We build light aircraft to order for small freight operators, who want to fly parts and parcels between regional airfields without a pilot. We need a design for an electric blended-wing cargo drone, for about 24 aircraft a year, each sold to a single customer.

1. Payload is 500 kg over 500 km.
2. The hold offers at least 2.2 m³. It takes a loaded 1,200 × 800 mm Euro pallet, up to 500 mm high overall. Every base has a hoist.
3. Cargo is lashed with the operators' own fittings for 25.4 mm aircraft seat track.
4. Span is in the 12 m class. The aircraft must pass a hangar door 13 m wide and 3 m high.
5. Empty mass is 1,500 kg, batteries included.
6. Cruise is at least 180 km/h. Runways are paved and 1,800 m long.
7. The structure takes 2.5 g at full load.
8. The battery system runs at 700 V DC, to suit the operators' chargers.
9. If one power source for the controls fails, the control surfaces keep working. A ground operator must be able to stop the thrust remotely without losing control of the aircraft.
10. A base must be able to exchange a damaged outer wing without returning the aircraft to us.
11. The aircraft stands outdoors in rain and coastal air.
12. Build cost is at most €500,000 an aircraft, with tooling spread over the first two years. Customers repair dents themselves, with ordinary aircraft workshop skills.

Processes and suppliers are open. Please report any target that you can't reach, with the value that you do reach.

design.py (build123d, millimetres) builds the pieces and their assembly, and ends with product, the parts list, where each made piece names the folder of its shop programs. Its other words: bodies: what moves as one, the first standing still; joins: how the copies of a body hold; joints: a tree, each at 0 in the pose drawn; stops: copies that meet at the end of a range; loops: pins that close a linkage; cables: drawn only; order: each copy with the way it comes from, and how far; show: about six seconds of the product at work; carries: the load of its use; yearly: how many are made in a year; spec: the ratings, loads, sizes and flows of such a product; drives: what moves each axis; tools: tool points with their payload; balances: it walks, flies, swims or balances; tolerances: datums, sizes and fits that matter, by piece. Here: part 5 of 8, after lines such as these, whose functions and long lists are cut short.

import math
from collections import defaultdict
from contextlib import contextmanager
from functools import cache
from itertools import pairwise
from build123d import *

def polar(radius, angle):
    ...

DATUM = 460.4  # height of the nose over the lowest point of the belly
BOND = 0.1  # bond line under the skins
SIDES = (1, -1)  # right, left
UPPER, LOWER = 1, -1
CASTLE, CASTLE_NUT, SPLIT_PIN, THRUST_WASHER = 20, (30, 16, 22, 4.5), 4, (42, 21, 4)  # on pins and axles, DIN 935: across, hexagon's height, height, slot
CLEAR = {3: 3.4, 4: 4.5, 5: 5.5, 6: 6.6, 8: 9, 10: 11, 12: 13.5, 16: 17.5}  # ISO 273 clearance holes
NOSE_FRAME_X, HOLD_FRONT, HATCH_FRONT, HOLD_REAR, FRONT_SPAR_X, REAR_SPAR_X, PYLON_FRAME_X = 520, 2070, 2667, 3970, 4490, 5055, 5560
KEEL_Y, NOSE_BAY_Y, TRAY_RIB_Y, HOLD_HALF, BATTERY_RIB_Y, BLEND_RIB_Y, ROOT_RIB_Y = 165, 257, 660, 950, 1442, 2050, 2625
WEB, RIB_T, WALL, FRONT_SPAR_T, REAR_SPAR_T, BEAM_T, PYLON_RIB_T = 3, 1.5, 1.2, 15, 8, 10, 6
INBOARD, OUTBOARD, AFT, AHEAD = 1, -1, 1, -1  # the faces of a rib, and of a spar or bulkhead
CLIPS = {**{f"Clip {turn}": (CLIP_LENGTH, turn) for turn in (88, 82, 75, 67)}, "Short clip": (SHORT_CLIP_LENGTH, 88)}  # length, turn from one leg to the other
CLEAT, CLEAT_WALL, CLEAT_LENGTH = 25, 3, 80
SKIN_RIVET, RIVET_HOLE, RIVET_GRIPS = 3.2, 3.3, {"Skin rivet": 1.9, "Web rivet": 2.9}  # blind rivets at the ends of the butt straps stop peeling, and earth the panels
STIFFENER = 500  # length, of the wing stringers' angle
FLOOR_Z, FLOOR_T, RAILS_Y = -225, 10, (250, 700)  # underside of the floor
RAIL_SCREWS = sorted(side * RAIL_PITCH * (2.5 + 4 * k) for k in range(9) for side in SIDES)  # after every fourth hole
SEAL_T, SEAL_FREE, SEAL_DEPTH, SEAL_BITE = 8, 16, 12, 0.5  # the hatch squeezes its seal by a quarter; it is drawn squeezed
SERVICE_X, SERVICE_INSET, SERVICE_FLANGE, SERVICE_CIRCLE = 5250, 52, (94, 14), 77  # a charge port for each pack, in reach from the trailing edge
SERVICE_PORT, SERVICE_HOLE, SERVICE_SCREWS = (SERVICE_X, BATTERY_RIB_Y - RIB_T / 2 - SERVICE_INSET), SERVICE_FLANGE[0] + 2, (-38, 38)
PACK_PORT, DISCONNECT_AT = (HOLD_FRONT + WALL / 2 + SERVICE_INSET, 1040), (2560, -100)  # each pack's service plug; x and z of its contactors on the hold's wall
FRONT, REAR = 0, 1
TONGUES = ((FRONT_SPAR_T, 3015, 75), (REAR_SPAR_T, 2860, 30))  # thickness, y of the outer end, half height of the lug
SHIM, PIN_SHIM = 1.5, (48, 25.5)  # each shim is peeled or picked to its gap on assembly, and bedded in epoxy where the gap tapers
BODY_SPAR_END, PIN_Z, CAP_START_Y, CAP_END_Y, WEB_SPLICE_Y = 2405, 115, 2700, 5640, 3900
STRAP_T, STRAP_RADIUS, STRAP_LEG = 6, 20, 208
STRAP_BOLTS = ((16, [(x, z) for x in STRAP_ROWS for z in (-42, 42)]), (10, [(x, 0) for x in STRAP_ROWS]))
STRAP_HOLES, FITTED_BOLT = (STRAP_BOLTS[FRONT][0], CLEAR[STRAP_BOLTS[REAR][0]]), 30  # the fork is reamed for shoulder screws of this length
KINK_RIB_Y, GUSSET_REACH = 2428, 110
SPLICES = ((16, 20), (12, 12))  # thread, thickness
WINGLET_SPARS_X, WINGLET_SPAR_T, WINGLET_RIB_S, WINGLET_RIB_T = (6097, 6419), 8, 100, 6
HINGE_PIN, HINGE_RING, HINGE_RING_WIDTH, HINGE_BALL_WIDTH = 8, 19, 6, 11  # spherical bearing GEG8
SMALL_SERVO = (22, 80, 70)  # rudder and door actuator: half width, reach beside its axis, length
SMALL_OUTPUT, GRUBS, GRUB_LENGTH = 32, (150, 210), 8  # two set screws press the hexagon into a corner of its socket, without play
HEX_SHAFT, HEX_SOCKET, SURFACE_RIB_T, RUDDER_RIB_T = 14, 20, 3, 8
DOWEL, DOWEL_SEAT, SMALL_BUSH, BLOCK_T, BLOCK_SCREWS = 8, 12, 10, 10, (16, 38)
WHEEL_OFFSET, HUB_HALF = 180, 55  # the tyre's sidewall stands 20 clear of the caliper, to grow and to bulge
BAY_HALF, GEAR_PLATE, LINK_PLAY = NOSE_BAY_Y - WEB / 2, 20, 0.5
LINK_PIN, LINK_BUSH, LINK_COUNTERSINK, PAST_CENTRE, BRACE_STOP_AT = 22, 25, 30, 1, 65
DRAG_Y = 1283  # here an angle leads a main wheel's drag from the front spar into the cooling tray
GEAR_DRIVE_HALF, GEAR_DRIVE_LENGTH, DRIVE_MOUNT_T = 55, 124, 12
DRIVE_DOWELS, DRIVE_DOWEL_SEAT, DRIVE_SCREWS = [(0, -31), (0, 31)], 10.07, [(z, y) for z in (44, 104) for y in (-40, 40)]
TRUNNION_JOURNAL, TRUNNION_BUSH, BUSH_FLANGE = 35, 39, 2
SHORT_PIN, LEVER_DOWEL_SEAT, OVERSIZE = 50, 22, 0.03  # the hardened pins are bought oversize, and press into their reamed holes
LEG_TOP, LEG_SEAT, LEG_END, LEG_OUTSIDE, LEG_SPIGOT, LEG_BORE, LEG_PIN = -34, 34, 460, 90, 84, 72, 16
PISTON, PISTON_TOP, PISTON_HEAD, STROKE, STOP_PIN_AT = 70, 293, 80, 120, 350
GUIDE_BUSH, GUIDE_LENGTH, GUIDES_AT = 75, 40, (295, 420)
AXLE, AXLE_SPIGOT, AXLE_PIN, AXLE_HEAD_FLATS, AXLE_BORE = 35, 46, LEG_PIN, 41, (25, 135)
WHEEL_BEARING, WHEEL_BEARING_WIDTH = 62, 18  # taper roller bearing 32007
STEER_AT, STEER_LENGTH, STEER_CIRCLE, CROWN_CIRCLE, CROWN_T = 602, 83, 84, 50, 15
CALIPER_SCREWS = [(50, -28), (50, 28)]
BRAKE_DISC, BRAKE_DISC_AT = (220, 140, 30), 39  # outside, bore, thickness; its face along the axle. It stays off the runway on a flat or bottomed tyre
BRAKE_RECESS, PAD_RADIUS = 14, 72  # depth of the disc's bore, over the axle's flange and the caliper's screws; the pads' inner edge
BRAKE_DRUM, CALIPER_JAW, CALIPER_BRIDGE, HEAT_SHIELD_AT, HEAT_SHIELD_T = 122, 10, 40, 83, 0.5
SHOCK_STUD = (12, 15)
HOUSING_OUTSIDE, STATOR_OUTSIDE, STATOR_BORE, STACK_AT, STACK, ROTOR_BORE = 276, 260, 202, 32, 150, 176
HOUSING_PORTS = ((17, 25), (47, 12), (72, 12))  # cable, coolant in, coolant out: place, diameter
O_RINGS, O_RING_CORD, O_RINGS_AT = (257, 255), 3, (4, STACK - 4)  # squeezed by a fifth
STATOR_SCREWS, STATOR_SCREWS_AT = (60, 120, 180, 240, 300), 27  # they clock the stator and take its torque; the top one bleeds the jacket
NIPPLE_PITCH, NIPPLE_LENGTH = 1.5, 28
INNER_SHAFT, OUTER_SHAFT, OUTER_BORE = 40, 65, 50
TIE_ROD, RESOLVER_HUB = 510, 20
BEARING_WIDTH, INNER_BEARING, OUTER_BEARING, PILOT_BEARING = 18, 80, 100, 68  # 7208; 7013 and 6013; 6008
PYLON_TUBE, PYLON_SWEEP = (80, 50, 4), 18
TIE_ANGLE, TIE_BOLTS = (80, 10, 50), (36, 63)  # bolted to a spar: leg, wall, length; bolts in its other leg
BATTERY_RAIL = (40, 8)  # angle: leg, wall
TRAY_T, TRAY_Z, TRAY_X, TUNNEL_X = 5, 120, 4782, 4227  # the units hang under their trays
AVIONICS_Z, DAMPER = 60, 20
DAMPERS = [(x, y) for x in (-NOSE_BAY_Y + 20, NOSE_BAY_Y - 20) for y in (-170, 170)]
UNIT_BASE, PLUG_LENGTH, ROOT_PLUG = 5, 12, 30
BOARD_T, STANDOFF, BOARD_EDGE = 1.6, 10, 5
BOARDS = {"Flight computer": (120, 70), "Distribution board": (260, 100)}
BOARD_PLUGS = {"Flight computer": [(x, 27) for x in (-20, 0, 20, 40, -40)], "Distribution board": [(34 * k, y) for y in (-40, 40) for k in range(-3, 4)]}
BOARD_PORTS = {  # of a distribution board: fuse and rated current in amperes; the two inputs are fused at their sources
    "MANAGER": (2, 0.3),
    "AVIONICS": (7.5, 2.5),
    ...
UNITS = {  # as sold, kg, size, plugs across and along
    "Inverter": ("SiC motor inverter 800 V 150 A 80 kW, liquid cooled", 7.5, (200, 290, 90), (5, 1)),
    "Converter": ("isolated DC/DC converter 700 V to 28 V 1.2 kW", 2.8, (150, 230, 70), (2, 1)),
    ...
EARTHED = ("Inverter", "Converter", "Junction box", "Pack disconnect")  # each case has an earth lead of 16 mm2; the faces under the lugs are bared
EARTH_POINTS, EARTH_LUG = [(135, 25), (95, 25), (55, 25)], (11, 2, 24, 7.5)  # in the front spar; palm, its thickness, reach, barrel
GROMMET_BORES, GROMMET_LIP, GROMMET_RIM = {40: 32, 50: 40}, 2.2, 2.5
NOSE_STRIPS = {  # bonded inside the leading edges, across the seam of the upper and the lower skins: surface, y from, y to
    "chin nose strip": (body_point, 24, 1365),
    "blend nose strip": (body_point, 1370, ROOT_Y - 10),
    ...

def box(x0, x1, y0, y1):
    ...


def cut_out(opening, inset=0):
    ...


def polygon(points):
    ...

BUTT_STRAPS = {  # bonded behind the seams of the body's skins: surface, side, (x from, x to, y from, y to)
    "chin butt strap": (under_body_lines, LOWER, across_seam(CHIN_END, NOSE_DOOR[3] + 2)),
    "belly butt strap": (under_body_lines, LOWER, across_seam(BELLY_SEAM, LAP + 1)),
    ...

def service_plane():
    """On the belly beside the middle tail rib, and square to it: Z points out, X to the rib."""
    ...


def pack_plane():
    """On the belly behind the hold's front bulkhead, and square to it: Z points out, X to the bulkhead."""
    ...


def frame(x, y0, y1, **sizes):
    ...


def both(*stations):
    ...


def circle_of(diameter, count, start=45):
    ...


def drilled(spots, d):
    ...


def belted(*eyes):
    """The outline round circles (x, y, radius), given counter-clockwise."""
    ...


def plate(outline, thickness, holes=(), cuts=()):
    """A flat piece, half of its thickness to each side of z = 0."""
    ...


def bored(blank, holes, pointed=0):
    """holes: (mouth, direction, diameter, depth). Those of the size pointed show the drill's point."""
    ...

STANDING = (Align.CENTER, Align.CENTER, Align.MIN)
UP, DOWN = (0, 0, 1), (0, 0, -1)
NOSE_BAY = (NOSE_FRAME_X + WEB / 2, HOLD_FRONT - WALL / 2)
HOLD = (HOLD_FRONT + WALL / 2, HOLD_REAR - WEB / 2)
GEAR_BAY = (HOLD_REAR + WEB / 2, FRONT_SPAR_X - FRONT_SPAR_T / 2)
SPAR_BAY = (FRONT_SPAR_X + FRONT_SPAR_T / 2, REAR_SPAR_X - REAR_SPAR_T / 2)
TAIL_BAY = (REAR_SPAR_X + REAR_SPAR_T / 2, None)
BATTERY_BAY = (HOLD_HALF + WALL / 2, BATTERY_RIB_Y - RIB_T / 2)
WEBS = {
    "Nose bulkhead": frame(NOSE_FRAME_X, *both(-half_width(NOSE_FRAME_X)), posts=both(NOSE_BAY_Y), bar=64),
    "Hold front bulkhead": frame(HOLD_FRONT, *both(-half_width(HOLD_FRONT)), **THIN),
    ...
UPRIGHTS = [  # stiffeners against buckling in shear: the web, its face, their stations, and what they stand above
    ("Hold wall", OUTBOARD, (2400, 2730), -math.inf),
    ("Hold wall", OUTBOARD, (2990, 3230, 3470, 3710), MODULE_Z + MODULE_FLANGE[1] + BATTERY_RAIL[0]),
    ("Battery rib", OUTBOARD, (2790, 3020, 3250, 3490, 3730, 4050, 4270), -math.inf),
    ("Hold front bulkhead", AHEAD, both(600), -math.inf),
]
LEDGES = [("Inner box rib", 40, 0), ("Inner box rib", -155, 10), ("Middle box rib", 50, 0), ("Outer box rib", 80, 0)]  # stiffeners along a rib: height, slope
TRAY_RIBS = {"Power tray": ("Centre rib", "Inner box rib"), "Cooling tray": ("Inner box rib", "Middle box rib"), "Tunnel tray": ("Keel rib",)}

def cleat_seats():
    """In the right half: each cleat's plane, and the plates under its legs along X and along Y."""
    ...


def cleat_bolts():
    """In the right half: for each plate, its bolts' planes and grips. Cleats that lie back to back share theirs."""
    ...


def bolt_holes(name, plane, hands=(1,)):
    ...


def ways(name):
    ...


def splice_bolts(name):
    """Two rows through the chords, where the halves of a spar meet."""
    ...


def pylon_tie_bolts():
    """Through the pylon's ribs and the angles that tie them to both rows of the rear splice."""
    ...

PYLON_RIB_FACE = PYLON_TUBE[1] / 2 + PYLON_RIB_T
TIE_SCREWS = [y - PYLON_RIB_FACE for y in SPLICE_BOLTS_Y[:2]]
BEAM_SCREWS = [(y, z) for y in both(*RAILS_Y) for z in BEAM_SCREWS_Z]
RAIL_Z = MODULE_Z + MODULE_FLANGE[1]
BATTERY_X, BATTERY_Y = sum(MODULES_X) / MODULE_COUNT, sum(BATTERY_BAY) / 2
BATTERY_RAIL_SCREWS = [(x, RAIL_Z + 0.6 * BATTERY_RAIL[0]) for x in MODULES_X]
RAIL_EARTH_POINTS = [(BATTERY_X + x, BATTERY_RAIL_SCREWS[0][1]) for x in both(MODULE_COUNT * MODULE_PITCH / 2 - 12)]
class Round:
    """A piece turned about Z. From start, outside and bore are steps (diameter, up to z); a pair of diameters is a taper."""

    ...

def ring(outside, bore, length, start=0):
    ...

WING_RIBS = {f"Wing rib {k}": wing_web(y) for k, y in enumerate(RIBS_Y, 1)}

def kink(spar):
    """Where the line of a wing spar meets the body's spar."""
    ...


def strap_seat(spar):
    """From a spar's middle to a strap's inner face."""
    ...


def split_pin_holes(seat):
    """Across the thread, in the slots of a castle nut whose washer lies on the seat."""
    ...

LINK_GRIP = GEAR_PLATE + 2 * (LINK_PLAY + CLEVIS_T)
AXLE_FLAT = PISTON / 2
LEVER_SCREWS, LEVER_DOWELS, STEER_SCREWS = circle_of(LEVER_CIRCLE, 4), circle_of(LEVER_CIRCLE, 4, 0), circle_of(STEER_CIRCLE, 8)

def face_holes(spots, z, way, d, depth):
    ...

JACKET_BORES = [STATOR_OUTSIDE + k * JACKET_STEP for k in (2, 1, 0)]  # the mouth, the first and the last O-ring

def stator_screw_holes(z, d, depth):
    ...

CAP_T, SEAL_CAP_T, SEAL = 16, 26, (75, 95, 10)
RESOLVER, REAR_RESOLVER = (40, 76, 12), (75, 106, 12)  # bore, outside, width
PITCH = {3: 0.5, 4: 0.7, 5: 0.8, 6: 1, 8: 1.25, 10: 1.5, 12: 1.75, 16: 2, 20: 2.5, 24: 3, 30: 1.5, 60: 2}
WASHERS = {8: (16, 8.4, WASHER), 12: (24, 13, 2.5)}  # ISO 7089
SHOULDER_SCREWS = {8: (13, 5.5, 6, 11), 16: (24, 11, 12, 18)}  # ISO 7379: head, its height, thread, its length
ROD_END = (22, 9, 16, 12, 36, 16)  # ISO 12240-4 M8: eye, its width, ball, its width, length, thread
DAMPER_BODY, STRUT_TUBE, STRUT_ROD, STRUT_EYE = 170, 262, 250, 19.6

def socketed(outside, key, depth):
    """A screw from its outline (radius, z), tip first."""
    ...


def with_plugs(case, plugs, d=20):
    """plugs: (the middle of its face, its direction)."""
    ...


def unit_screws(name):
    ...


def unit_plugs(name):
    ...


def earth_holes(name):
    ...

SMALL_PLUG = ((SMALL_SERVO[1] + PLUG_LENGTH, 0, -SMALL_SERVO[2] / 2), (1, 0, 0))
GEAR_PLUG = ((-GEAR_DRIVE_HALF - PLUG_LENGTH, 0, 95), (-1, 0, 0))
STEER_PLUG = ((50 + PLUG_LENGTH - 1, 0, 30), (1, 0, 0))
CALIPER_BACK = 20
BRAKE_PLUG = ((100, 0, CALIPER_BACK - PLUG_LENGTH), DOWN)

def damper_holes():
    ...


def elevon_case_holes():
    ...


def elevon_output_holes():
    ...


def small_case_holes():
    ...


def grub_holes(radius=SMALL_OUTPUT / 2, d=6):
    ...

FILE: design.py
def make_small_actuator():
    half, reach, length = SMALL_SERVO
    with BuildPart() as part:
        with BuildSketch():
            Circle(half)
            add(polygon(box(0, reach, -half, half)))
        extrude(amount=-length)
        Cylinder(SMALL_OUTPUT / 2 + 0.05, 2 * (HEX_SOCKET + 4), mode=Mode.SUBTRACT)
    return bored(with_plugs(part.part, [SMALL_PLUG]), small_case_holes() + grub_holes(half + 1, 7))


def make_small_actuator_output():
    return bored(socketed([(SMALL_OUTPUT / 2, -HEX_SOCKET - 4), (SMALL_OUTPUT / 2, -0.5)], HEX_SHAFT + 0.1, HEX_SOCKET - 0.5), grub_holes())


def steering_case_holes():
    return face_holes(STEER_SCREWS, 0, 1, 6, 15)


def steering_output_holes():
    return face_holes(circle_of(CROWN_CIRCLE, 4), STEER_LENGTH, -1, 8, 22)


def make_steering_actuator():
    return bored(with_plugs(ring(100, 0, STEER_LENGTH - 4), [STEER_PLUG], 16), [*steering_case_holes(), ((0, 0, STEER_LENGTH), DOWN, 70.1, 40)])


def make_steering_actuator_output():
    return bored(ring(70, 0, 40, STEER_LENGTH - 40), steering_output_holes())


def make_eyed_rod(d, bore, length, pin, width):
    """A tube or rod along X, with an eye at the origin."""
    with BuildPart() as part:
        extrude(belted((0, 0, pin), (2 * pin, 0, min(d, 2 * pin) / 2 - 1)), amount=width / 2, both=True)
        with Locations(Plane.YZ.offset(1.5 * pin)):
            Cylinder(d / 2, length - 1.5 * pin, align=STANDING)
        Hole(pin / 2)
    return bored(part.part, [((length, 0, 0), (-1, 0, 0), bore + 0.1, length - 3 * pin)] if bore else [])


def gear_case_holes():
    return [((GEAR_DRIVE_HALF, y, z), (-1, 0, 0), 8, 20) for z, y in DRIVE_SCREWS]


def make_gear_actuator():
    with BuildPart() as part:
        with BuildSketch(Plane.XY.offset(4)):
            RectangleRounded(2 * GEAR_DRIVE_HALF, 2 * GEAR_DRIVE_HALF, 6)
        extrude(amount=GEAR_DRIVE_LENGTH - 4)
    return bored(with_plugs(part.part, [GEAR_PLUG], 26), [*gear_case_holes(), ((0, 0, 0), UP, 84.1, 30)])


def make_gear_actuator_output():
    """One drive pin goes into a hole, the other into a radial slot."""
    with BuildPart() as part:
        add(ring(84, 0, 30))
        with BuildSketch():
            with Locations(DRIVE_DOWELS[0]):
                Circle(DRIVE_DOWEL_SEAT / 2)
            with Locations(DRIVE_DOWELS[1]):
                SlotOverall(DRIVE_DOWEL_SEAT + 3, DRIVE_DOWEL_SEAT, rotation=90)
        extrude(amount=GEAR_PLATE + 2, mode=Mode.SUBTRACT)
    return part.part


def make_shock_absorber():
    return bored(ring(LEG_BORE - 0.2, 0, DAMPER_BODY + 20, -20), [((-LEG_BORE / 2, 0, 0), (1, 0, 0), LEG_PIN, LEG_BORE), ((0, 0, DAMPER_BODY), DOWN, 28.1, STROKE + 30)])


def make_shock_absorber_rod():
    return Round(DAMPER_BODY - 28, [(28, PISTON_TOP), (SHOCK_STUD[0], PISTON_TOP + SHOCK_STUD[1])]).part()


def make_rod_end():
    eye, width, ball, _, length, thread = ROD_END
    with BuildPart() as part:
        Cylinder(eye / 2, width)
        with Locations(Plane.YZ.offset(9.5)):
            Cylinder(5.9, length - 9.5, align=STANDING)
        Sphere(ball / 2 + 0.03, mode=Mode.SUBTRACT)
    return bored(part.part, [((length, 0, 0), (-1, 0, 0), 8, thread)])


def make_rod_end_ball():
    with BuildPart() as part:
        Sphere(ROD_END[2] / 2)
        Box(20, 20, ROD_END[3], mode=Mode.INTERSECT)
        Hole(4.01)
    return part.part


def make_stator():
    """Between two O-rings the coolant rises in the narrow groove of its jacket, crosses over at the top and falls in the wide one."""
    (wide, wide_seat), (land, seat) = ((d - BOND, d - 1.6 * O_RING_CORD) for d in JACKET_BORES[1:])
    (first, last), channel = O_RINGS_AT, STATOR_OUTSIDE - 10
    jacket = [(wide, first - 2), (wide_seat, first + 2), (wide, first + 4), (channel, 22), (wide, 32), (channel, last - 4), (land, last - 2), (seat, last + 2), (land, STACK)]
    with BuildPart() as part:
        add(Round(-14, [(248, 0), *jacket, (248, STACK + 14)], [(STATOR_BORE + 6, 0), (STATOR_BORE, STACK), (STATOR_BORE + 6, STACK + 14)], 0).part())
        with Locations((-STATOR_OUTSIDE / 2 - 0.5, 0, STATOR_SCREWS_AT)):
            Box(10, 100, 14, mode=Mode.SUBTRACT)
    return bored(part.part, stator_screw_holes(STATOR_SCREWS_AT, 6.1, 12.8))


def make_rotor():
    return ring(STATOR_BORE - 2, ROTOR_BORE + BOND, STACK)


def make_resolver_stator():
    return ring(RESOLVER[1], 53, RESOLVER[2])


def make_resolver_rotor():
    return ring(52, RESOLVER[0], RESOLVER_HUB)


def make_rear_resolver_stator():
    return ring(REAR_RESOLVER[1], 85, REAR_RESOLVER[2])


def make_rear_resolver_rotor():
    return ring(84, REAR_RESOLVER[0], REAR_RESOLVER[2])


def make_lip_seal():
    return ring(SEAL[1], SEAL[0], SEAL[2])


def make_wheel(tyre):
    _, width, rim = tyre
    seat, half, cup, inner = rim / 2, 0.4 * width, WHEEL_BEARING / 2, HUB_HALF - WHEEL_BEARING_WIDTH
    side = [(cup - 5, inner), (cup, inner), (cup, HUB_HALF), (cup + 7, HUB_HALF), (cup + 7, 5), (seat - 6, 5), (seat - 6, half + 4), (seat + 12, half + 4), (seat + 12, half), (seat, half)]
    with BuildPart() as part:
        with BuildSketch(Plane.XZ):
            add(polygon(side + [(r, -z) for r, z in side[::-1]]))
        revolve(axis=Axis.Z)
    return part.part


def make_brake_disc():
    """On a drum that reaches out from the wheel's web, and carries the stainless shield that keeps the heat from the tyre."""
    outside, bore, thickness = BRAKE_DISC
    face, shield_at = BRAKE_DISC_AT - WHEEL_OFFSET, HEAT_SHIELD_AT - WHEEL_OFFSET
    outline = [(outside, face + thickness), (BRAKE_DRUM, shield_at), (outside, shield_at + HEAT_SHIELD_T), (BRAKE_DRUM, -5)]
    return Round(face, outline, [(bore, face + BRAKE_RECESS), (BRAKE_DRUM - 6, -5)], 0).part()


def make_tyre(tyre):
    outside, width, rim = tyre
    with BuildPart() as part:
        with BuildSketch(Plane.XZ) as section:
            side = [(rim / 2, 0.4 * width), (rim / 2 + 13, 0.4 * width), (rim / 2 + 40, width / 2), (outside / 2, width / 2)]
            add(polygon(side + [(r, -z) for r, z in side[::-1]]))
            fillet(section.vertices().group_by(Axis.X)[-1], 0.42 * width)
        revolve(axis=Axis.Z)
    return part.part


def caliper_holes():
    return face_holes(CALIPER_SCREWS, CALIPER_BACK, 1, CLEAR[10], AXLE_FLAT - CALIPER_BACK)


def make_brake_caliper():
    rim, near, far = BRAKE_DISC[0] / 2 + 2, BRAKE_DISC_AT - 0.4, BRAKE_DISC_AT + BRAKE_DISC[2] + 0.4
    foot = [(70, near), (70, AXLE_FLAT), (37, AXLE_FLAT), (37, CALIPER_BACK)]
    with BuildPart() as part:
        with BuildSketch(Plane.XZ):
            add(polygon([*foot, (rim + CALIPER_BRIDGE, CALIPER_BACK), (rim + CALIPER_BRIDGE, far + CALIPER_JAW), (PAD_RADIUS, far + CALIPER_JAW), (PAD_RADIUS, far), (rim, far), (rim, near)]))
        extrude(amount=40, both=True)
    return bored(with_plugs(part.part, [BRAKE_PLUG], 36), caliper_holes())


def board(name, pegs=()):
    with BuildPart() as part:
        Box(*BOARDS[name], BOARD_T, align=STANDING)
        with Locations(*unit_screws(name)):
            Hole(3.2 / 2)
        for peg in pegs:
            with Locations(peg):
                Hole(3 / 2)
    return part.part


PLUG_PEGS = [(x + dx, y + math.copysign(3.2, y)) for x, y in BOARD_PLUGS["Distribution board"] for dx in both(13.7)]  # Molex Mega-Fit


def make_flight_computer():
    return board("Flight computer")


def make_distribution_board():
    return board("Distribution board", PLUG_PEGS)


AVIONICS_X = NOSE_FRAME_X - WEB / 2 - DAMPER - TRAY_T
TRAYS = {  # middle of the face that carries the units, its direction, its size, and the units; X is the aircraft's y
    "Power tray": (
        (TRAY_X, TRAY_RIB_Y / 2, TRAY_Z),
        DOWN,
        (TRAY_RIB_Y - 2 * WEB, 475),
        [("Inverter", -180, 55), ("Converter", 20, 80), ("Standby battery", 200, 100), ("Distribution board", 110, -150)],
    ),
    "Cooling tray": (
        (TRAY_X, (TRAY_RIB_Y + BATTERY_RIB_Y) / 2, TRAY_Z),
        DOWN,
        (BATTERY_RIB_Y - TRAY_RIB_Y - 2 * WEB, 475),
        [("Radiator", -70, 0), ("Coolant pump", 220, 0)],
    ),
    "Tunnel tray": ((TUNNEL_X, 0, TRAY_Z), DOWN, (2 * KEEL_Y - 2 * WEB, 380), [("Junction box", 0, 0)]),
    "Avionics tray": (
        (AVIONICS_X, 0, AVIONICS_Z),
        (-1, 0, 0),
        (520, 380),
        [*(("Flight computer", x, -110) for x in (125, 0, -125)), *(("Radio", x, 60) for x in both(175)), ("Transponder", 0, 60)],
    ),
}


DRAG_BOLTS = [(DRAG_Y - TRAYS["Cooling tray"][0][1], SPAR_BAY[0] + at - TRAY_X) for at in TIE_BOLTS]
TRAY_WINDOWS = {
    "Power tray": [(105, 290, -88, -15), (-280, -50, -205, -135)],
    "Cooling tray": [(-350, -280, -200, 200), (-245, 110, -205, -100), (140, 340, 160, 210)],
    "Avionics tray": [(-200, 200, 138, 170), (-220, 220, -62, -22), *((x - 40, x + 40, -150, -90) for x in (-125, 0, 125)), *((x - 38, x + 38, 0, 116) for x in both(88))],
}


def tray(name):
    middle, way, (width, length), units = TRAYS[name]
    outline = box(-width / 2, width / 2, -length / 2, length / 2)
    holes = [(x + dx, y + dy, 3 if unit in BOARDS else 5) for unit, x, y in units for dx, dy in unit_screws(unit)]
    sizes = [(x, y, *UNITS[unit][2][:2]) for unit, x, y in units if unit in UNITS]
    windows = [belted(*((x + hand * max(a - b - 40, 0) / 2, y + hand * max(b - a - 20, 0) / 2, min(a, b) / 2 - 12) for hand in SIDES)) for x, y, a, b in sizes]
    holes += bolt_holes(name, Plane(middle, (0, 1, 0), way), SIDES[: 1 + (middle[1] == 0)])
    if name == "Avionics tray":
        holes += drilled(DAMPERS, CLEAR[6])
    if name == "Cooling tray":
        x, y = DRAG_BOLTS[0]
        outline[1:1] = [(x - 70, -length / 2), (x - 30, y - 20), (x + 30, y - 20), (x + 70, -length / 2)]
        holes += drilled(DRAG_BOLTS, CLEAR[10])
    return plate(polygon(outline), TRAY_T, holes, [*windows, *map(cut_out, TRAY_WINDOWS.get(name, ()))])


def make_power_tray():
    return tray("Power tray")


def make_cooling_tray():
    return tray("Cooling tray")


def make_tunnel_tray():
    return tray("Tunnel tray")


def make_avionics_tray():
    return tray("Avionics tray")


# ---------------------------------------------------------------- list of pieces

PIECES = {}
HANDS = {1: "Right", -1: "Left"}
GREEN, TEAL, WHITE, PRIMER, ANODISED = "#17500e paint", "#3d7f78 paint", "white paint", "#9aa65a paint", "anodised aluminium"


def made(material, finish, names):
    """A name that starts with a small letter stands for a right and a left piece."""
    for entry in " ".join(names.split()).split(", "):
        for name in [entry] if entry[0].isupper() else [f"{hand} {entry}" for hand in HANDS.values()]:
            PIECES[name] = {"folder": name.lower().replace(" ", "_"), "material": material, "finish": finish}


def listed(vector):
    return [round(v, 6) for v in vector]


def threads(holes, male=False):
    return [{"male": male, "d": d, "pitch": PITCH[d], "from": listed(mouth), "to": listed(Vector(mouth) + Vector(way) * depth)} for mouth, way, d, depth in holes]


def bought(sold_as, material, finish, grams, holes=()):
    """grams: of each part of the unit; holes: the tapped ones of each."""
    for k, (name, mass) in enumerate(grams.items()):
        PIECES[name] = {"bought": sold_as, "material": material, "finish": finish, "grams": mass}
        if holes[k:]:
            PIECES[name]["threads"] = threads(holes[k])


made(
    "aluminium 6061-T4",
    GREEN,
    """nose shoulder, middle shoulder, rear shoulder, tail shoulder, Front spine, spine side, Rear spine, tail spine, Cargo hatch, chin, front belly, middle belly,
    rear belly, tail belly, Avionics cover, battery cover, systems cover, Tunnel cover, root cover, Nose door, wheel door, leg door, inner upper skin,
    inner lower skin, outer upper skin, outer lower skin, inner elevon cover, outer elevon cover, rudder cover, winglet inner skin, winglet outer skin""",
)
made("aluminium 6061-T4", ANODISED, ", ".join([*NOSE_STRIPS, *BUTT_STRAPS]))
made("aluminium 6061-T4", TEAL, "pylon skin")
made("aluminium 6061-T4", WHITE, "nacelle half")
made("aluminium 5052-H32", GREEN, "elevon skin, Rudder skin")
made("aluminium 5052-H32", WHITE, "Front spinner ring, Middle spinner ring, Rear spinner ring, Spinner cone")
made("aluminium 7075-T6", WHITE, "Front propeller blade, Rear propeller blade, Front hub, Rear hub, Front clamp plate, Rear clamp plate")
made("aluminium 6063-T6", ANODISED, ", ".join(CLIPS))
made("aluminium 7075-T6", GREEN, "Winglet cap, Elevon rib, Rudder rib, Elevon horn, Actuator arm")
made(
    "aluminium 7075-T6",
    ANODISED,
    ", ".join([*WEBS, *TRAYS, *WING_RIBS])
    + """, Front splice, Rear splice, Cover tab, Front tongue, Rear tongue, Front inner web, Front outer web,
    Rear inner web, Rear outer web, Web splice, Front winglet spar, Rear winglet spar, Winglet rib, Hinge bracket, Wheel door front arm,
    Wheel door rear arm, Leg door front arm, Leg door rear arm, Nose door front arm, Nose door rear arm, Hatch front arm, Hatch rear arm,
    Door bearing block, Hinge beam, Latch block, Gear cheek, Gear lever, Upper brace, Lower brace, Actuator mount, Trunnion, Leg cylinder, Main piston,
    Nose piston, Fork crown, Fork plate, Lower pylon former, Middle pylon former, Upper pylon former, Front shield, Middle shield, Rear shield,
    Resolver cap, Seal cap, Front cowl ring, Rear cowl ring, Front rotor carrier, Rear rotor carrier, Tie angle, Crush sleeve,
    Tongue packer, Hinge nut, Service bracket, Trunnion block, Spar shim""",
)
made(
    "aluminium 6061-T6",
    ANODISED,
    """Cleat, Stiffener, Body wedge, Fin wedge, Battery rail, Front pylon spar, Rear pylon spar, Motor bed, Motor housing, Axle spacer, Strut spacer, Cheek tie""",
)
made(
    "alloy steel 42CrMo4",  # bar and plate come quenched and tempered
    "zinc steel",
    """Front fork strap, Rear fork strap, Drag strap, Kink rib, Kink gusset, Main pin, Drag pin, Brace pin, Main axle, Nose axle, Outer shaft,
    Seal sleeve, Long shaft spacer, Short shaft spacer, Shaft washer, Spinner post, Anchor pin, Trunnion pin, Bearing spacer, Pushrod""",
)
made("aluminium 7075-T6", PRIMER, "Front cap, Rear cap")
made("aluminium 6061-T6", PRIMER, "Stringer")
made("structural steel S355", "zinc steel", "Front tip strap, Rear tip strap")
made("alloy steel 42CrMo4", "blackened steel", "Inner shaft")
made("stainless steel 304", "stainless steel", "Rudder post, Main door shaft, Nose door shaft")
made("phosphor bronze", "bronze", "Slider")
made("FR4", "green plastic", ", ".join(BOARDS))

BLACK, GREY = "black paint", "grey paint"
for unit, (sold_as, kg, *_) in UNITS.items():
    bought(sold_as, "aluminium", GREY if kg > 1 else BLACK, {unit: 1000 * kg}, [earth_holes(unit)][: unit in EARTHED])
bought("lithium-ion battery module 140 V 137 Ah 19.2 kWh with cell monitoring, protection and thermistors", "aluminium", "#30507a paint", {"Battery module": 84500})
FLUSH_UNITS = {
    "Charge port": ("flush DC charge socket 800 V 125 A with earth and pilot contacts and cap", 450),
    "Service plug": ("flush service disconnect 800 V with 200 A fuse, interlock and ground key switch", 600),
    "Camera": ("flush landing camera 28 V 3 W", 180),
    "Radar altimeter": ("flush radar altimeter 28 V 6 W", 300),
    "Air data sensor": ("heated pitot-static probe with air-data computer 28 V 25 W, thermostat and thermal fuse", 260),
    "Beacon": ("flush LED anti-collision light 28 V 6 W", 120),
    "Link antenna": ("flush cavity antenna 1 to 5 GHz", 120),
    "Satellite antenna": ("flush GNSS antenna L1 L2 with receiver 28 V 2 W", 260),
}
for unit, (sold_as, mass) in FLUSH_UNITS.items():
    bought(sold_as, "aluminium", GREEN, {unit: mass})
bought(f"self-adhesive hollow EPDM seal {SEAL_T} x {SEAL_FREE}, 4370 long", "rubber EPDM", "black rubber", {"Hatch seal": 262})
bought("hose barb fitting M12x1.5, hose 8 mm, straight, brass", "brass", "brass", {"Hose nipple": 22})
PIECES["Hose nipple"]["threads"] = [{"male": True, "d": HOUSING_PORTS[1][1], "pitch": NIPPLE_PITCH, "from": [0, 0, 0], "to": [0, 0, -10]}]
bought("bare ring terminal 16 mm2, M5", "copper, tinned", "tin", {"Earth lug": 4.9})
for unit, grip in RIVET_GRIPS.items():
    bought(f"blind rivet 3.2 x 6, dome, aluminium, set on a grip of {grip}", "aluminium AlMg3.5", GREEN, {unit: 0.35})
    PIECES[unit]["set"] = True
bought("pull-out dowel ISO 8735 8 x 20", "steel", "steel", {"Pull out dowel": 7})
bought("smoke and temperature sensor 28 V 1 W", "PC", "white plastic", {"Smoke sensor": 110})
bought("aluminium honeycomb cargo floor panel 10 mm, faces 0.5 mm, 944 x 1886, with potted inserts", "aluminium", ANODISED, {"Floor panel": 6600})
bought("seat track MS33601, 25.4 pitch, 1829 long", "aluminium", ANODISED, {"Seat track": 1300})
bought("rubber buffer mount 20 x 20 M6, two tapped holes", "rubber", "black rubber", {"Damper": 18}, [damper_holes()])
bought("hexagon standoff M3 x 10, male and female", "brass", "brass", {"Standoff": 2}, [[((0, 0, STANDOFF), DOWN, 3, 7)]])
PIECES["Standoff"]["threads"] += threads([((0, 0, 0), DOWN, 3, 6)], True)
bought("keyed circular connector 19 pins 28 V 23 A, jam-nut socket with plug", "aluminium", BLACK, {"Root plug": 85})
PIECES["Root plug"]["threads"] = threads([((0, 0, 0), DOWN, ROOT_PLUG, 32)], True)
bought("jam nut M30 x 1.5", "aluminium", BLACK, {"Root plug nut": 6}, [[((0, 0, 0), UP, ROOT_PLUG, 5)]])
bought("flush quarter-turn latch with detent, grip 60.5", "stainless steel", GREEN, {"Latch body": 70, "Latch cam": 60})
bought(
    "rotary servo actuator 28 V 250 W, 200 Nm, 300:1, absolute encoder",
    "aluminium",
    BLACK,
    {"Elevon actuator": 2900, "Elevon actuator output": 300},
    [elevon_case_holes(), elevon_output_holes()],
)
bought("rotary servo actuator 28 V 45 W, 30 Nm, 250:1, with absolute encoder and a brake that holds 120 Nm", "aluminium", BLACK, {"Small actuator": 780, "Small actuator output": 60}, [small_case_holes(), grub_holes()])
bought(
    "steering servo actuator 28 V 60 W, 75 Nm, with crossed roller bearing",
    "aluminium",
    BLACK,
    {"Steering actuator": 1700, "Steering actuator output": 600},
    [steering_case_holes(), steering_output_holes()],
)
bought("geared rotary actuator 28 V 250 W, 500 Nm, with brake and end switches", "steel", GREY, {"Gear actuator": 4500, "Gear actuator output": 800}, [gear_case_holes()])
for leg, springing in (("Main", "6500 N extended, 9500 N at 45"), ("Nose", "1700 N extended, 2500 N at 45")):  # parked at full weight each leg settles by 45
    bought(f"oleo-pneumatic shock absorber, stroke {STROKE}, gas spring {springing}", "steel", "chrome", {f"{leg} shock absorber": 1800, f"{leg} shock absorber rod": 450})
    PIECES[f"{leg} shock absorber rod"]["threads"] = threads([((0, 0, PISTON_TOP), UP, *SHOCK_STUD)], True)
bought("gas spring with bushed eyes 8/18, stroke 200, length 485, 150 N", "steel", BLACK, {"Gas strut": 158, "Gas strut rod": 115})
bought("PTFE-lined aircraft rod end, bore 8, female M8", "steel", "zinc steel", {"Rod end": 33, "Rod end ball": 10}, [[((ROD_END[4], 0, 0), (-1, 0, 0), 8, ROD_END[5])]])
bought("aircraft wheel 6.00-6 with 8-ply tyre, steel brake disc 220 x 30 and heat shield", "aluminium", GREY, {"Main wheel": 2400, "Main tyre": 4200, "Brake disc": 7000})
PIECES["Brake disc"].update(material="steel", finish="steel")
bought("aircraft wheel 5.00-5 with tyre", "aluminium", GREY, {"Nose wheel": 1400, "Nose tyre": 2500})
for tyre in ("Main tyre", "Nose tyre"):
    PIECES[tyre].update(material="rubber", finish="black rubber")
bought("electric brake caliper 28 V 60 W", "aluminium", BLACK, {"Brake caliper": 1800})
bought("frameless motor 260 x 150 with cooling jacket, 700 V, 54 kW from 2000 rpm, 260 Nm, with Hall and temperature sensors", "steel", "copper", {"Stator": 20600, "Rotor": 7900})
PIECES["Rotor"]["finish"] = "blackened steel"
bought("frameless resolver 40 x 76, 7 V", "steel", "blackened steel", {"Resolver stator": 170, "Resolver rotor": 130})
bought("frameless resolver 75 x 106, 7 V", "steel", "blackened steel", {"Rear resolver stator": 230, "Rear resolver rotor": 100})
bought("shaft seal 75 x 95 x 10 FKM", "rubber FKM", "black rubber", {"Lip seal": 45})
bought("lock nut KMK12, M60 x 2, with locking screw", "steel", "blackened steel", {"Shaft nut": 220}, [[((0, 0, 0), UP, 60, 14)]])
bought("castle nut DIN 935 M20", "steel", "zinc steel", {"Castle nut": 71}, [[((0, 0, 0), UP, CASTLE, CASTLE_NUT[1])]])
bought("split pin ISO1234 4 x 40, zinc-plated steel", "mild steel", "zinc steel", {"Split pin": 4.1})
PIECES["Split pin"]["set"] = True
bought("hardened washer 21 x 42 x 4", "steel", "zinc steel", {"Thrust washer": 33})
bought("laminated peel shim 48 x 25.5 x 3, peeled to fit", "stainless steel", "stainless steel", {"Pin shim": 15})
bought("parallel key DIN 6885 A 12 x 8 x 45", "steel", "steel", {"Key": 32})
BEARINGS = {  # as sold, sizes, grams
    "Inner shaft bearing": ("angular contact ball bearing 7208", (INNER_SHAFT, INNER_BEARING, BEARING_WIDTH), 370),
    "Outer shaft bearing": ("angular contact ball bearing 7013", (OUTER_SHAFT, OUTER_BEARING, BEARING_WIDTH), 430),
    "Floating bearing": ("ball bearing 6013-2RS", (OUTER_SHAFT, OUTER_BEARING, BEARING_WIDTH), 440),
    "Pilot bearing": ("creep-proof ball bearing 6008-2RS", (INNER_SHAFT, PILOT_BEARING, 15), 200),  # two rubber rings in its outer ring let it float in the clamp plate without turning; they are not drawn
    "Wheel bearing": ("sealed taper roller bearing 32007", (AXLE, WHEEL_BEARING, WHEEL_BEARING_WIDTH), 220),
    "Hinge bearing": ("lined spherical plain bearing GEG8C", (HINGE_PIN, HINGE_RING, HINGE_BALL_WIDTH), 14),
}
for unit, (sold_as, _, mass) in BEARINGS.items():
    bought(sold_as, "steel", "steel", {f"{unit} outer ring": 0.45 * mass, f"{unit} inner ring": 0.55 * mass})
BUSHES = {  # bore, outside, length, flange; grams
    "Trunnion bush": ((TRUNNION_JOURNAL, TRUNNION_BUSH, 16, 47, BUSH_FLANGE), 36),
    "Guide bush": ((PISTON, GUIDE_BUSH, GUIDE_LENGTH), 171),
    "Brace bush": ((TRUNNION_JOURNAL, TRUNNION_BUSH, GEAR_PLATE), 34),
    "Link bush": ((LINK_PIN, LINK_BUSH, GEAR_PLATE), 16),
    "Small bush": ((DOWEL, SMALL_BUSH, WINGLET_RIB_T), 1.3),
}
for unit, (sizes, mass) in BUSHES.items():
    bought("PTFE-lined {} bush {} x {} x {}".format("flanged" if sizes[3:] else "plain", *sizes), "bronze", "bronze", {unit: mass})


# ---------------------------------------------------------------- the aircraft, in the order of its assembly

PLACES, BODIES = {}, {"airframe": []}
JOINS, JOINTS, LOOPS, STOPS, DRIVES, CABLES, ORDER = ([] for _ in range(7))
BENCHES = [ORDER]
SOCKET, EARTH = {}, {}  # where the cables end: unit and hand, then a frame for each plug or lug
STANDARDS = {  # cap screws are of class 12.9; a screw without a lock nut is set in threadlocker
    "Cap screw": "ISO4762",
    "Button screw": "ISO7380",
    "Countersunk screw": "ISO10642",
    "Set screw": "ISO4026",
    "Lock nut": "ISO7040",
    "Thin nut": "ISO4035",
    "Washer": "ISO7089",
    "Threaded rod": "ROD",
    "O-ring": "ORING",
}
THIN_BOND = 0.2  # every clip is bonded to its web and its skin; the join to the skin is listed where the bond line is this thin all over
CRANE = 1500  # far enough to be clear of the body

class Frame:
    """A plane in the right half, on one of the bodies. Hand -1 mirrors it to the left half."""

    def __init__(self, plane=Plane.XY, hand=1, body="airframe"):
        self.plane, self.hand, self.body = plane, hand, body

    def point(self, spot=(0, 0, 0)):
        x, y, z = self.plane.from_local_coords(Vector(spot))
        return Vector(x, self.hand * y, z + DATUM)

    def way(self, vector):
        return self.point(vector) - self.point()

    def within(self, plane):
        return Frame(Plane(self.plane.location * plane.location), self.hand, self.body)

    def at(self, origin=(0, 0, 0), z=UP, x=None):
        z = Vector(z).normalized()
        x = Vector(x or ((1, 0, 0) if abs(z.X) < 0.9 else (0, 1, 0)))
        return self.within(Plane(Vector(origin), x - z * x.dot(z), z))

    def up(self, z, way=1):
        return self.at((0, 0, z), (0, 0, way))

    def place(self, name, flat=False):
        """A mirrored copy is turned over: a flat piece about its own XY plane, any other about its XZ plane."""
        name = name if name[0].isupper() else f"{HANDS[self.hand]} {name}"
        if name not in PIECES:
            kind, size = name.rsplit(" ", 1)
            PIECES[name] = {"bought": f"{STANDARDS[kind]} {size}"}
        PLACES.setdefault(name, []).append(Plane(self.point(), self.way((1, 0, 0)), self.way(UP) * (self.hand if flat else 1)).location)
        BODIES[self.body].append(f"{name}-{len(PLACES[name])}")
        return BODIES[self.body][-1]

    def step(self, copies, path, to=(), by="glue"):
        """path: the moves from its place outward."""
        moves = [self.way(move if isinstance(move, (tuple, Vector)) else (0, 0, move)) for move in path or [100]]
        way_in = {"path": [listed(move) for move in moves]} if moves[1:] else {"from": listed(moves[0].normalized()), "travel": round(moves[0].length)}
        BENCHES[-1].append({"put": copies, **way_in})
        JOINS.extend([copies[0], other, by] for other in to)
        return copies[0]

    def put(self, name, *path, **join):
        return self.step([self.place(name)], path, **join)

    def lay(self, name, *path, **join):
        return self.step([self.place(name, True)], path, **join)

    def each(self, name, spots, z=0, way=1, travel=60, then=()):
        """Screws, nuts or washers side by side, their heads along way."""
        for x, y in spots:
            self.step([self.at((x, y, z), (0, 0, way)).place(name)], [way * travel, *then])

    def unit(self, fixed, moving, frame, *path, flat=False, **join):
        pair = [self.place(fixed, flat), frame.place(moving, flat)]
        self.step(pair, path, **join)
        return pair

    def bearing(self, name, body, travel, seats=()):
        """The outer ring is on this frame's body. seats: the housing and the shaft that it is pressed to, or None."""
        rings = self.unit(f"{name} outer ring", f"{name} inner ring", Frame(self.plane, self.hand, body), travel)
        JOINS.extend([ring, seat, "press"] for ring, seat in zip(rings, seats) if seat)

    def pivot(self, d, length, travel=60, then=()):
        """A shoulder screw whose shoulder stands on this plane."""
        name, (head, height, size, thread) = f"Shoulder screw {d}x{length}", SHOULDER_SCREWS[d]
        bought(f"shoulder screw {d} x {length}, M{size} x {thread}, 12.9", "steel", "blackened steel", {name: round(0.006 * (head**2 * height + d * d * length + size**2 * thread))})
        PIECES[name]["threads"] = threads([((0, 0, -length), DOWN, size, thread)], True)
        return self.up(length).put(name, length + travel, *then)

    def pin(self, d, length, *path, to=()):
        name = f"Hardened pin {d}x{length}"
        bought(f"hardened dowel pin {d + OVERSIZE:g} x {length}, ground oversize, steel, ISO 8734", "hardened steel, 60 HRC", "steel", {name: round(0.00615 * d * d * length)})
        return self.put(name, *path, to=to, by="press")

    def grommet(self, hole, wall, sheet):
        name = f"Grommet {hole}x{wall}"
        bought(f"rubber grommet for a {hole} mm hole, {hole} x {GROMMET_BORES[hole]}, {wall} mm panel", "rubber", "black rubber", {name: round(hole**2 / 230)})
        PIECES[name]["flexible"] = True
        self.put(name, 20, to=[sheet], by="snap")

    @contextmanager
    def group(self, name, *path):
        BENCHES.append([])
        yield
        name = f"{name} {1 + sum(step.get('group', '').rsplit(' ', 1)[0] == name for step in ORDER)}"
        ORDER.append({"group": name, "steps": BENCHES.pop()})
        self.step(["@" + name], path)

    def joint(self, name, limits=None, kind="hinge", **words):
        """A joint about or along Z. Gives this frame on the body that it moves."""
        axis = self.way(UP) * (self.hand if kind == "hinge" else 1)
        JOINTS.append({"name": name, "type": kind, "on": self.body, "moves": name, "at": listed(self.point()), "axis": listed(axis), **words})
        if limits:
            JOINTS[-1]["range"] = list(limits)
        BODIES.setdefault(name, [])
        return Frame(self.plane, self.hand, name)

    def loop(self, other):
        LOOPS.append({"between": [self.body, other.body], "at": listed(self.point()), "axis": listed(self.way(UP))})

    def plug(self, face_and_way):
        return self.at(*face_and_way)


def drive(frame, pair, rated, peak, speed, brake=False):
    DRIVES.append({"joint": frame.body, "by": pair, "rated": rated, "peak": peak, "speed": speed, "brake": brake})


def stop(frame, at, *between):
    STOPS.append({"joint": frame.body, "at": at, "between": list(between)})


def fitted(name, hand=1):
    """The copy of a piece that is there once, or once on each side."""
    return f"{name}-{1 if hand > 0 or name not in PLACES else len(PLACES[name])}" if name[0].isupper() else f"{HANDS[hand]} {name}-1"


def hands_of(name):
    return SIDES if WEBS[name].a.Y >= 0 and WEBS[name].b.Y > 0 else SIDES[:1]


def stand(name, *against, path=(0, CRANE, 0)):
    """One of WEBS goes into the jig, and is tacked with glue to those that it meets."""
    for hand in hands_of(name):
        others = {fitted(other, side) for other in against for side in (SIDES if len(hands_of(name)) == 1 else [hand])}
        body = WEBS[name]
        sheet = Frame(body.plane(), hand).lay(name, path, to=sorted(others))
        for s, z, d in ways(name) if body.thickness <= WEB else ():
            Frame(body.plane(), hand).at((body.along(s), z)).grommet(d, max(body.thickness, RIB_T), sheet)


def fit_cleats():
    """They are bonded, and bolted on bared faces, which makes the frame one conductor."""
    for hand in SIDES:
        for seat, *plates in cleat_seats():
            Frame(seat, hand).lay("Cleat", (20, 20, 0), to=[fitted(name, hand) for name in plates if name in WEBS])


def bolt_cleats():
    for name, bolts in cleat_bolts().items():
        for hand in SIDES[: 1 + (name != "Centre rib")]:
            for way in sorted({tuple(listed(head.z_dir)) for head, _ in bolts}):
                row = [(Frame(head, hand), grip) for head, grip in bolts if head.z_dir.dot(Vector(way)) > 0]
                lengths = [next(length for length in (16, 25, 35) if length >= grip + 7) for _, grip in row]
                Frame(hand=hand).step([head.place(f"Cap screw M5x{length}") for (head, _), length in zip(row, lengths)], [Vector(way) * 37])
                Frame(hand=hand).step([head.up(-grip, -1).place("Lock nut M5") for head, grip in row], [Vector(way) * -16])


def tray_face(name, hand=1):
    middle, way, *_ = TRAYS[name]
    return Frame(Plane(middle, (0, 1, 0), way), hand)


def fit_earth(seat, length=10):
    """A ring terminal under a screw of its own. Gives the end of its lead."""
    _, thickness, reach, barrel = EARTH_LUG
    seat.put("Earth lug", 20)
    seat.up(thickness).put(f"Cap screw M5x{length}", 20)
    return seat.at((reach, 0, barrel / 2), (1, 0, 0), UP)


def fit_bracket(plane, hand, wall):
    bracket = Frame(plane, hand).up(-SERVICE_FLANGE[1] - BLOCK_T / 2)
    bracket.put("Service bracket", (-100, 0, 0))
    bracket.at((SERVICE_INSET + wall, 0), (1, 0, 0)).each("Cap screw M6x12", [(y, 0) for y in SERVICE_SCREWS])


def fit_unit(name, seat, hand, *path):
    seat.put(name, *path)
    SOCKET[name, hand] = [seat.at((across, seat.hand * along, z), way) for (across, along, z), way in unit_plugs(name)]
    holes = earth_holes(name) if name in UNITS else ()
    EARTH[name, hand] = [fit_earth(seat.at((x, seat.hand * y, z), x=(0, seat.hand, 0))) for (x, y, z), *_ in holes]


def fit_disconnect(hand):
    name, seat = "Pack disconnect", Frame(hand=hand).at((DISCONNECT_AT[0], BATTERY_BAY[0], DISCONNECT_AT[1]), (0, 1, 0))
    fit_unit(name, seat, hand, 100)
    seat.each("Cap screw M5x16", unit_screws(name), -WALL, -1)
    seat.each("Lock nut M5", unit_screws(name), UNIT_BASE)
    x, z = RAIL_EARTH_POINTS[1]
    EARTH["Battery rail", hand] = fit_earth(Frame(hand=hand).at((x, BATTERY_BAY[0] + BATTERY_RAIL[1], z), (0, 1, 0), (-1, 0, 0)))


def stiffen_webs():
    """On a tall web two stiffeners overlap, back to back."""
    for name, face, stations, floor in UPRIGHTS:
        body = WEBS[name]
        for hand in hands_of(name):
            for s in map(body.along, stations):
                low, high = max(body.edge(s, LOWER) + CLEAT, floor + 2), body.edge(s, UPPER, False) - CLEAT
                heights = [(low + high) / 2] if high - low < 1.3 * STIFFENER else [low + STIFFENER / 2, high - STIFFENER / 2]
                for z, way in zip(heights, SIDES):
                    Frame(body.plane(), hand).at((s, z, face * body.thickness / 2), (0, -face * way, 0), (way, 0, 0)).lay("Stiffener", (0, 60, 0), to=[fitted(name, hand)])
    for name, z, slope in LEDGES:
        for hand in SIDES:
            Frame(WEBS[name].plane(), hand).at((WEBS[name].length / 2, z, RIB_T / 2), polar(1, slope)).lay("Stiffener", (0, 30, 0), to=[fitted(name, hand)])


def build_root_fitting(hand):
    """Straps, rib and gussets are TIG welded in a jig and then reamed. The fitting slides onto the ends of the spars."""
    roots = [Frame(Plane(kink(spar) + Vector(0, 0, PIN_Z), (0, 1, 0), DOWN), hand) for spar in (FRONT, REAR)]
    with roots[FRONT].group("root fitting", (300, 0, 0)):
        kink_rib = Frame(Plane((FRONT_SPAR_X, KINK_RIB_Y, PIN_Z), (1, 0, 0), (0, -1, 0)), hand).lay("Kink rib")
        roots[REAR].lay("Drag strap", (0, 100, 0), to=[kink_rib], by="weld")
        strap_copy = roots[FRONT].lay("Rear fork strap", (0, -100, 0), to=[kink_rib], by="weld")
        seats = [Frame(hand=hand).at(kink(FRONT)).up(PIN_Z + z) for z in both(TONGUES[FRONT][2] + STRAP_T / 2)]
        gussets = [seat.lay("Kink gusset", 100 * side, to=[kink_rib, strap_copy], by="weld") for seat, side in zip(seats, SIDES)]
        roots[FRONT].lay("Front fork strap", (0, -100, 0), to=gussets, by="weld")
    fork, drag = (root.at(z=(0, 1, 0)) for root in roots)
    (size, spots), face = STRAP_BOLTS[FRONT], strap_seat(FRONT) + STRAP_T
    for side in SIDES:
        fork.up(side * (strap_seat(FRONT) - SHIM / 2)).lay("Spar shim", (-40, 0, 0), (0, 400, 0), to=[fitted("Front spar", hand)])
    for spot in spots:
        fork.at((*spot, FITTED_BOLT - face), DOWN).pivot(size, FITTED_BOLT)
        fit_nut(fork.at((*spot, face)), 12)
    (size, spots), face = STRAP_BOLTS[REAR], strap_seat(REAR)
    drag.each(f"Cap screw M{size}x30", spots, -face - STRAP_T, -1)
    drag.each(f"Lock nut M{size}", spots, face)


def build_frame():
    for name, (size, thickness), face in zip(("Front", "Rear"), SPLICES, SIDES):
        spar = WEBS[f"{name} spar"]
        if face < 0:
            stand("Centre rib", "Front splice")
        Frame(spar.plane()).up(face * (spar.thickness + thickness) / 2).lay(f"{name} splice", (0, CRANE, 0), to=["Centre rib-1"][: face < 0])
        stand(f"{name} spar")
        for hand in SIDES:
            bolts, half = splice_bolts(f"{name} spar"), Frame(spar.plane(), hand)
            tied = bolts[: 2 * len(TIE_SCREWS)] if name == "Rear" else []
            for _, z in tied[:2]:
                Frame(hand=hand).at((TAIL_BAY[0], PYLON_RIB_FACE, z), DOWN, (0, 1, 0)).lay("Tie angle", (0, 100, 0))
            for spots, under in ((tied, TIE_ANGLE[1]), (bolts[len(tied) :], 0)):
                half.each(f"Cap screw M{size}x{spar.thickness + thickness + TIE_ANGLE[1] * bool(tied)}", spots, -face * (spar.thickness / 2 + under), -face)
    for hand in SIDES:
        build_root_fitting(hand)
    for name in ("Inner box rib", "Middle box rib", "Outer box rib"):
        stand(name, "Front spar", "Rear spar")
    for name in ("Keel rib", "Battery rib", "Blend nose rib"):
        stand(name, "Front spar")
    stand("Hold rear bulkhead", "Keel rib", "Battery rib")
    stand("Blend bulkhead", "Battery rib", "Blend nose rib")
    for name in ("Hold wall", "Inner floor beam", "Outer floor beam"):
        stand(name, "Hold rear bulkhead")
    stand("Hold front bulkhead", "Hold wall", "Inner floor beam", "Outer floor beam")
    for name in ("Nose bay rib", "Nose rib"):
        stand(name, "Hold front bulkhead")
    stand("Nose bulkhead", "Nose bay rib")
    stand("Pylon rib", "Rear spar")
    for spot in pylon_tie_bolts():
        Frame(Plane.XZ).at((*spot, -PYLON_TUBE[1] / 2)).put("Crush sleeve", (0, 400, 0))
    Frame(Plane.XZ).each("Cap screw M10x100", pylon_tie_bolts(), PYLON_RIB_FACE + TIE_ANGLE[1], 1, 120)
    Frame(Plane.XZ).each("Lock nut M10", pylon_tie_bolts(), -PYLON_RIB_FACE - TIE_ANGLE[1], -1)
    for name in ("Inner tail rib", "Middle tail rib", "Outer tail rib"):
        stand(name, "Rear spar")
    stand("Pylon bulkhead", "Pylon rib", "Inner tail rib")
    for way in SIDES:
        Frame().at((sum(HOLD) / 2, 0, FLOOR_Z + FLOOR_T / 2), x=(way, 0, 0)).put("Floor panel", CRANE)
    for x, way in ((NOSE_BAY[1], -1), (GEAR_BAY[0], 1)):
        Frame(Plane.YZ).each("Button screw M6x16", BEAM_SCREWS, x, way)
    for hand in SIDES:
        fit_bracket(service_plane(), hand, RIB_T)
        fit_bracket(pack_plane(), hand, WALL)
        floor = Frame(Plane((sum(HOLD) / 2, 0, FLOOR_Z + FLOOR_T)), hand)
        for y in RAILS_Y:
            floor.at((0, y)).put("Seat track", CRANE)
        floor.each("Countersunk screw M6x25", [(x, y) for x in RAIL_SCREWS for y in RAILS_Y], 4.5)
        for wall, y, way in zip(("Hold wall", "Battery rib"), BATTERY_BAY, SIDES):
            Frame(Plane((BATTERY_X, y, RAIL_Z), (0, way, 0), (way, 0, 0)), hand).lay("Battery rail", (0, CRANE, 0), to=[fitted(wall, hand)])
            Frame(Plane.XZ, hand).each("Button screw M6x16", BATTERY_RAIL_SCREWS, way * WEBS[wall].thickness - y, way)
        fit_disconnect(hand)
        spar = Frame(WEBS["Front spar"].plane(), hand)
        EARTH["Front spar", hand] = [fit_earth(spar.at((*spot, face * FRONT_SPAR_T / 2), (0, 0, face), (0, -1, 0))) for spot, face in zip(EARTH_POINTS, (AFT, AFT, AHEAD))]
    fit_cleats()
    for name in TRAY_RIBS:
        for hand in SIDES[: 1 + bool(TRAYS[name][0][1])]:
            tray_face(name, hand).up(-TRAY_T / 2).lay(name, -CRANE)
    bolt_cleats()
    stiffen_webs()


def equip(name, hand=1):
    (middle, *_, units), face = TRAYS[name], tray_face(name, hand)
    if name == "Cooling tray":
        tie = Frame(hand=hand).at((SPAR_BAY[0], DRAG_Y, TRAY_Z + TRAY_T), (0, 1, 0), UP)
        tie.lay("Tie angle", (100, 0, 0))
        tie.at(z=(0, 1, 0)).each("Cap screw M12x30", [(at, 0) for at in TIE_SCREWS], TIE_ANGLE[1])
        face.each("Cap screw M10x30", DRAG_BOLTS)
        face.each("Lock nut M10", DRAG_BOLTS, -TRAY_T - TIE_ANGLE[1], -1)
    if name == "Avionics tray":
        face.each("Damper", DAMPERS, -TRAY_T - DAMPER)
        face.each("Cap screw M6x10", DAMPERS, -TRAY_T - DAMPER - WEB, -1)
        face.up(-TRAY_T / 2).lay(name)
        face.each("Cap screw M6x12", DAMPERS)
    for unit, x, y in units:
        seat = face.at((x, y))
        if unit in BOARDS:
            seat.each("Standoff", unit_screws(unit))
            seat = seat.up(STANDOFF)
        fit_unit(unit, seat, hand if middle[1] else (x > 0) - (x < 0), 600)
        seat.each(*(("Cap screw M3x6", unit_screws(unit), BOARD_T) if unit in BOARDS else ("Cap screw M5x10", unit_screws(unit), UNIT_BASE)))
    if name == "Power tray":
        SOCKET["Distribution board", hand] = dict(zip(BOARD_PORTS, SOCKET["Distribution board", hand]))


def build_ducts():
    for name in ("Duct inner wall", "Duct outer wall"):
        stand(name, "Cooling tray", path=(0, -CRANE, 0))
    for name in ("Duct end", "Duct sill"):
        stand(name, "Duct inner wall", "Duct outer wall", path=(0, -CRANE, 0))


def telescope(name, tube, rod, anchor, pin, other, limits, *path):
    """A strut from the anchor's frame to the pin on the other body, which is given in that frame."""
    body = anchor.at(x=pin).joint(name)
    end = body.at((Vector(pin).length, 0), (1, 0, 0)).joint(f"{name} rod", limits, "slide")
    eye = Frame(body.at((Vector(pin).length, 0), x=(-1, 0, 0)).plane, anchor.hand, end.body)
    eye.loop(other)
    return body.unit(tube, rod, eye, *path, flat=True)


def fit_wheel(name, axle, kind, *path):
    wheel = axle.joint(f"{name} wheel")
    with axle.group("wheel", *path):
        hub = wheel.step([wheel.place(part) for part in (f"{kind} wheel", f"{kind} tyre", "Brake disc")[: 3 if kind == "Main" else 2]], [100])
        axle.put("Bearing spacer", 200)
        for side in SIDES:
            wheel.up(side * (HUB_HALF - WHEEL_BEARING_WIDTH), side).bearing("Wheel bearing", axle.body, 100, [hub])


def fit_nut(seat, size, *then):
    seat.put(f"Washer M{size}", 35, *then)
    seat.up(WASHERS[size][2]).put(f"Lock nut M{size}", 35, *then)


def fit_castle_nut(seat, *then):
    seat.put("Thrust washer", 40, *then)
    nut = seat.up(THRUST_WASHER[2]).put("Castle nut", 35, *then)
    seat.up(split_pin_holes(0)[0][0][2]).put("Split pin", (0, 40, 0), to=[nut], by="stake")


def pin_up(link):
    """Through the clevis and the eye in it."""
    link.up(-LINK_GRIP / 2).put("Brace pin", -120)
    fit_castle_nut(link.up(LINK_GRIP / 2))
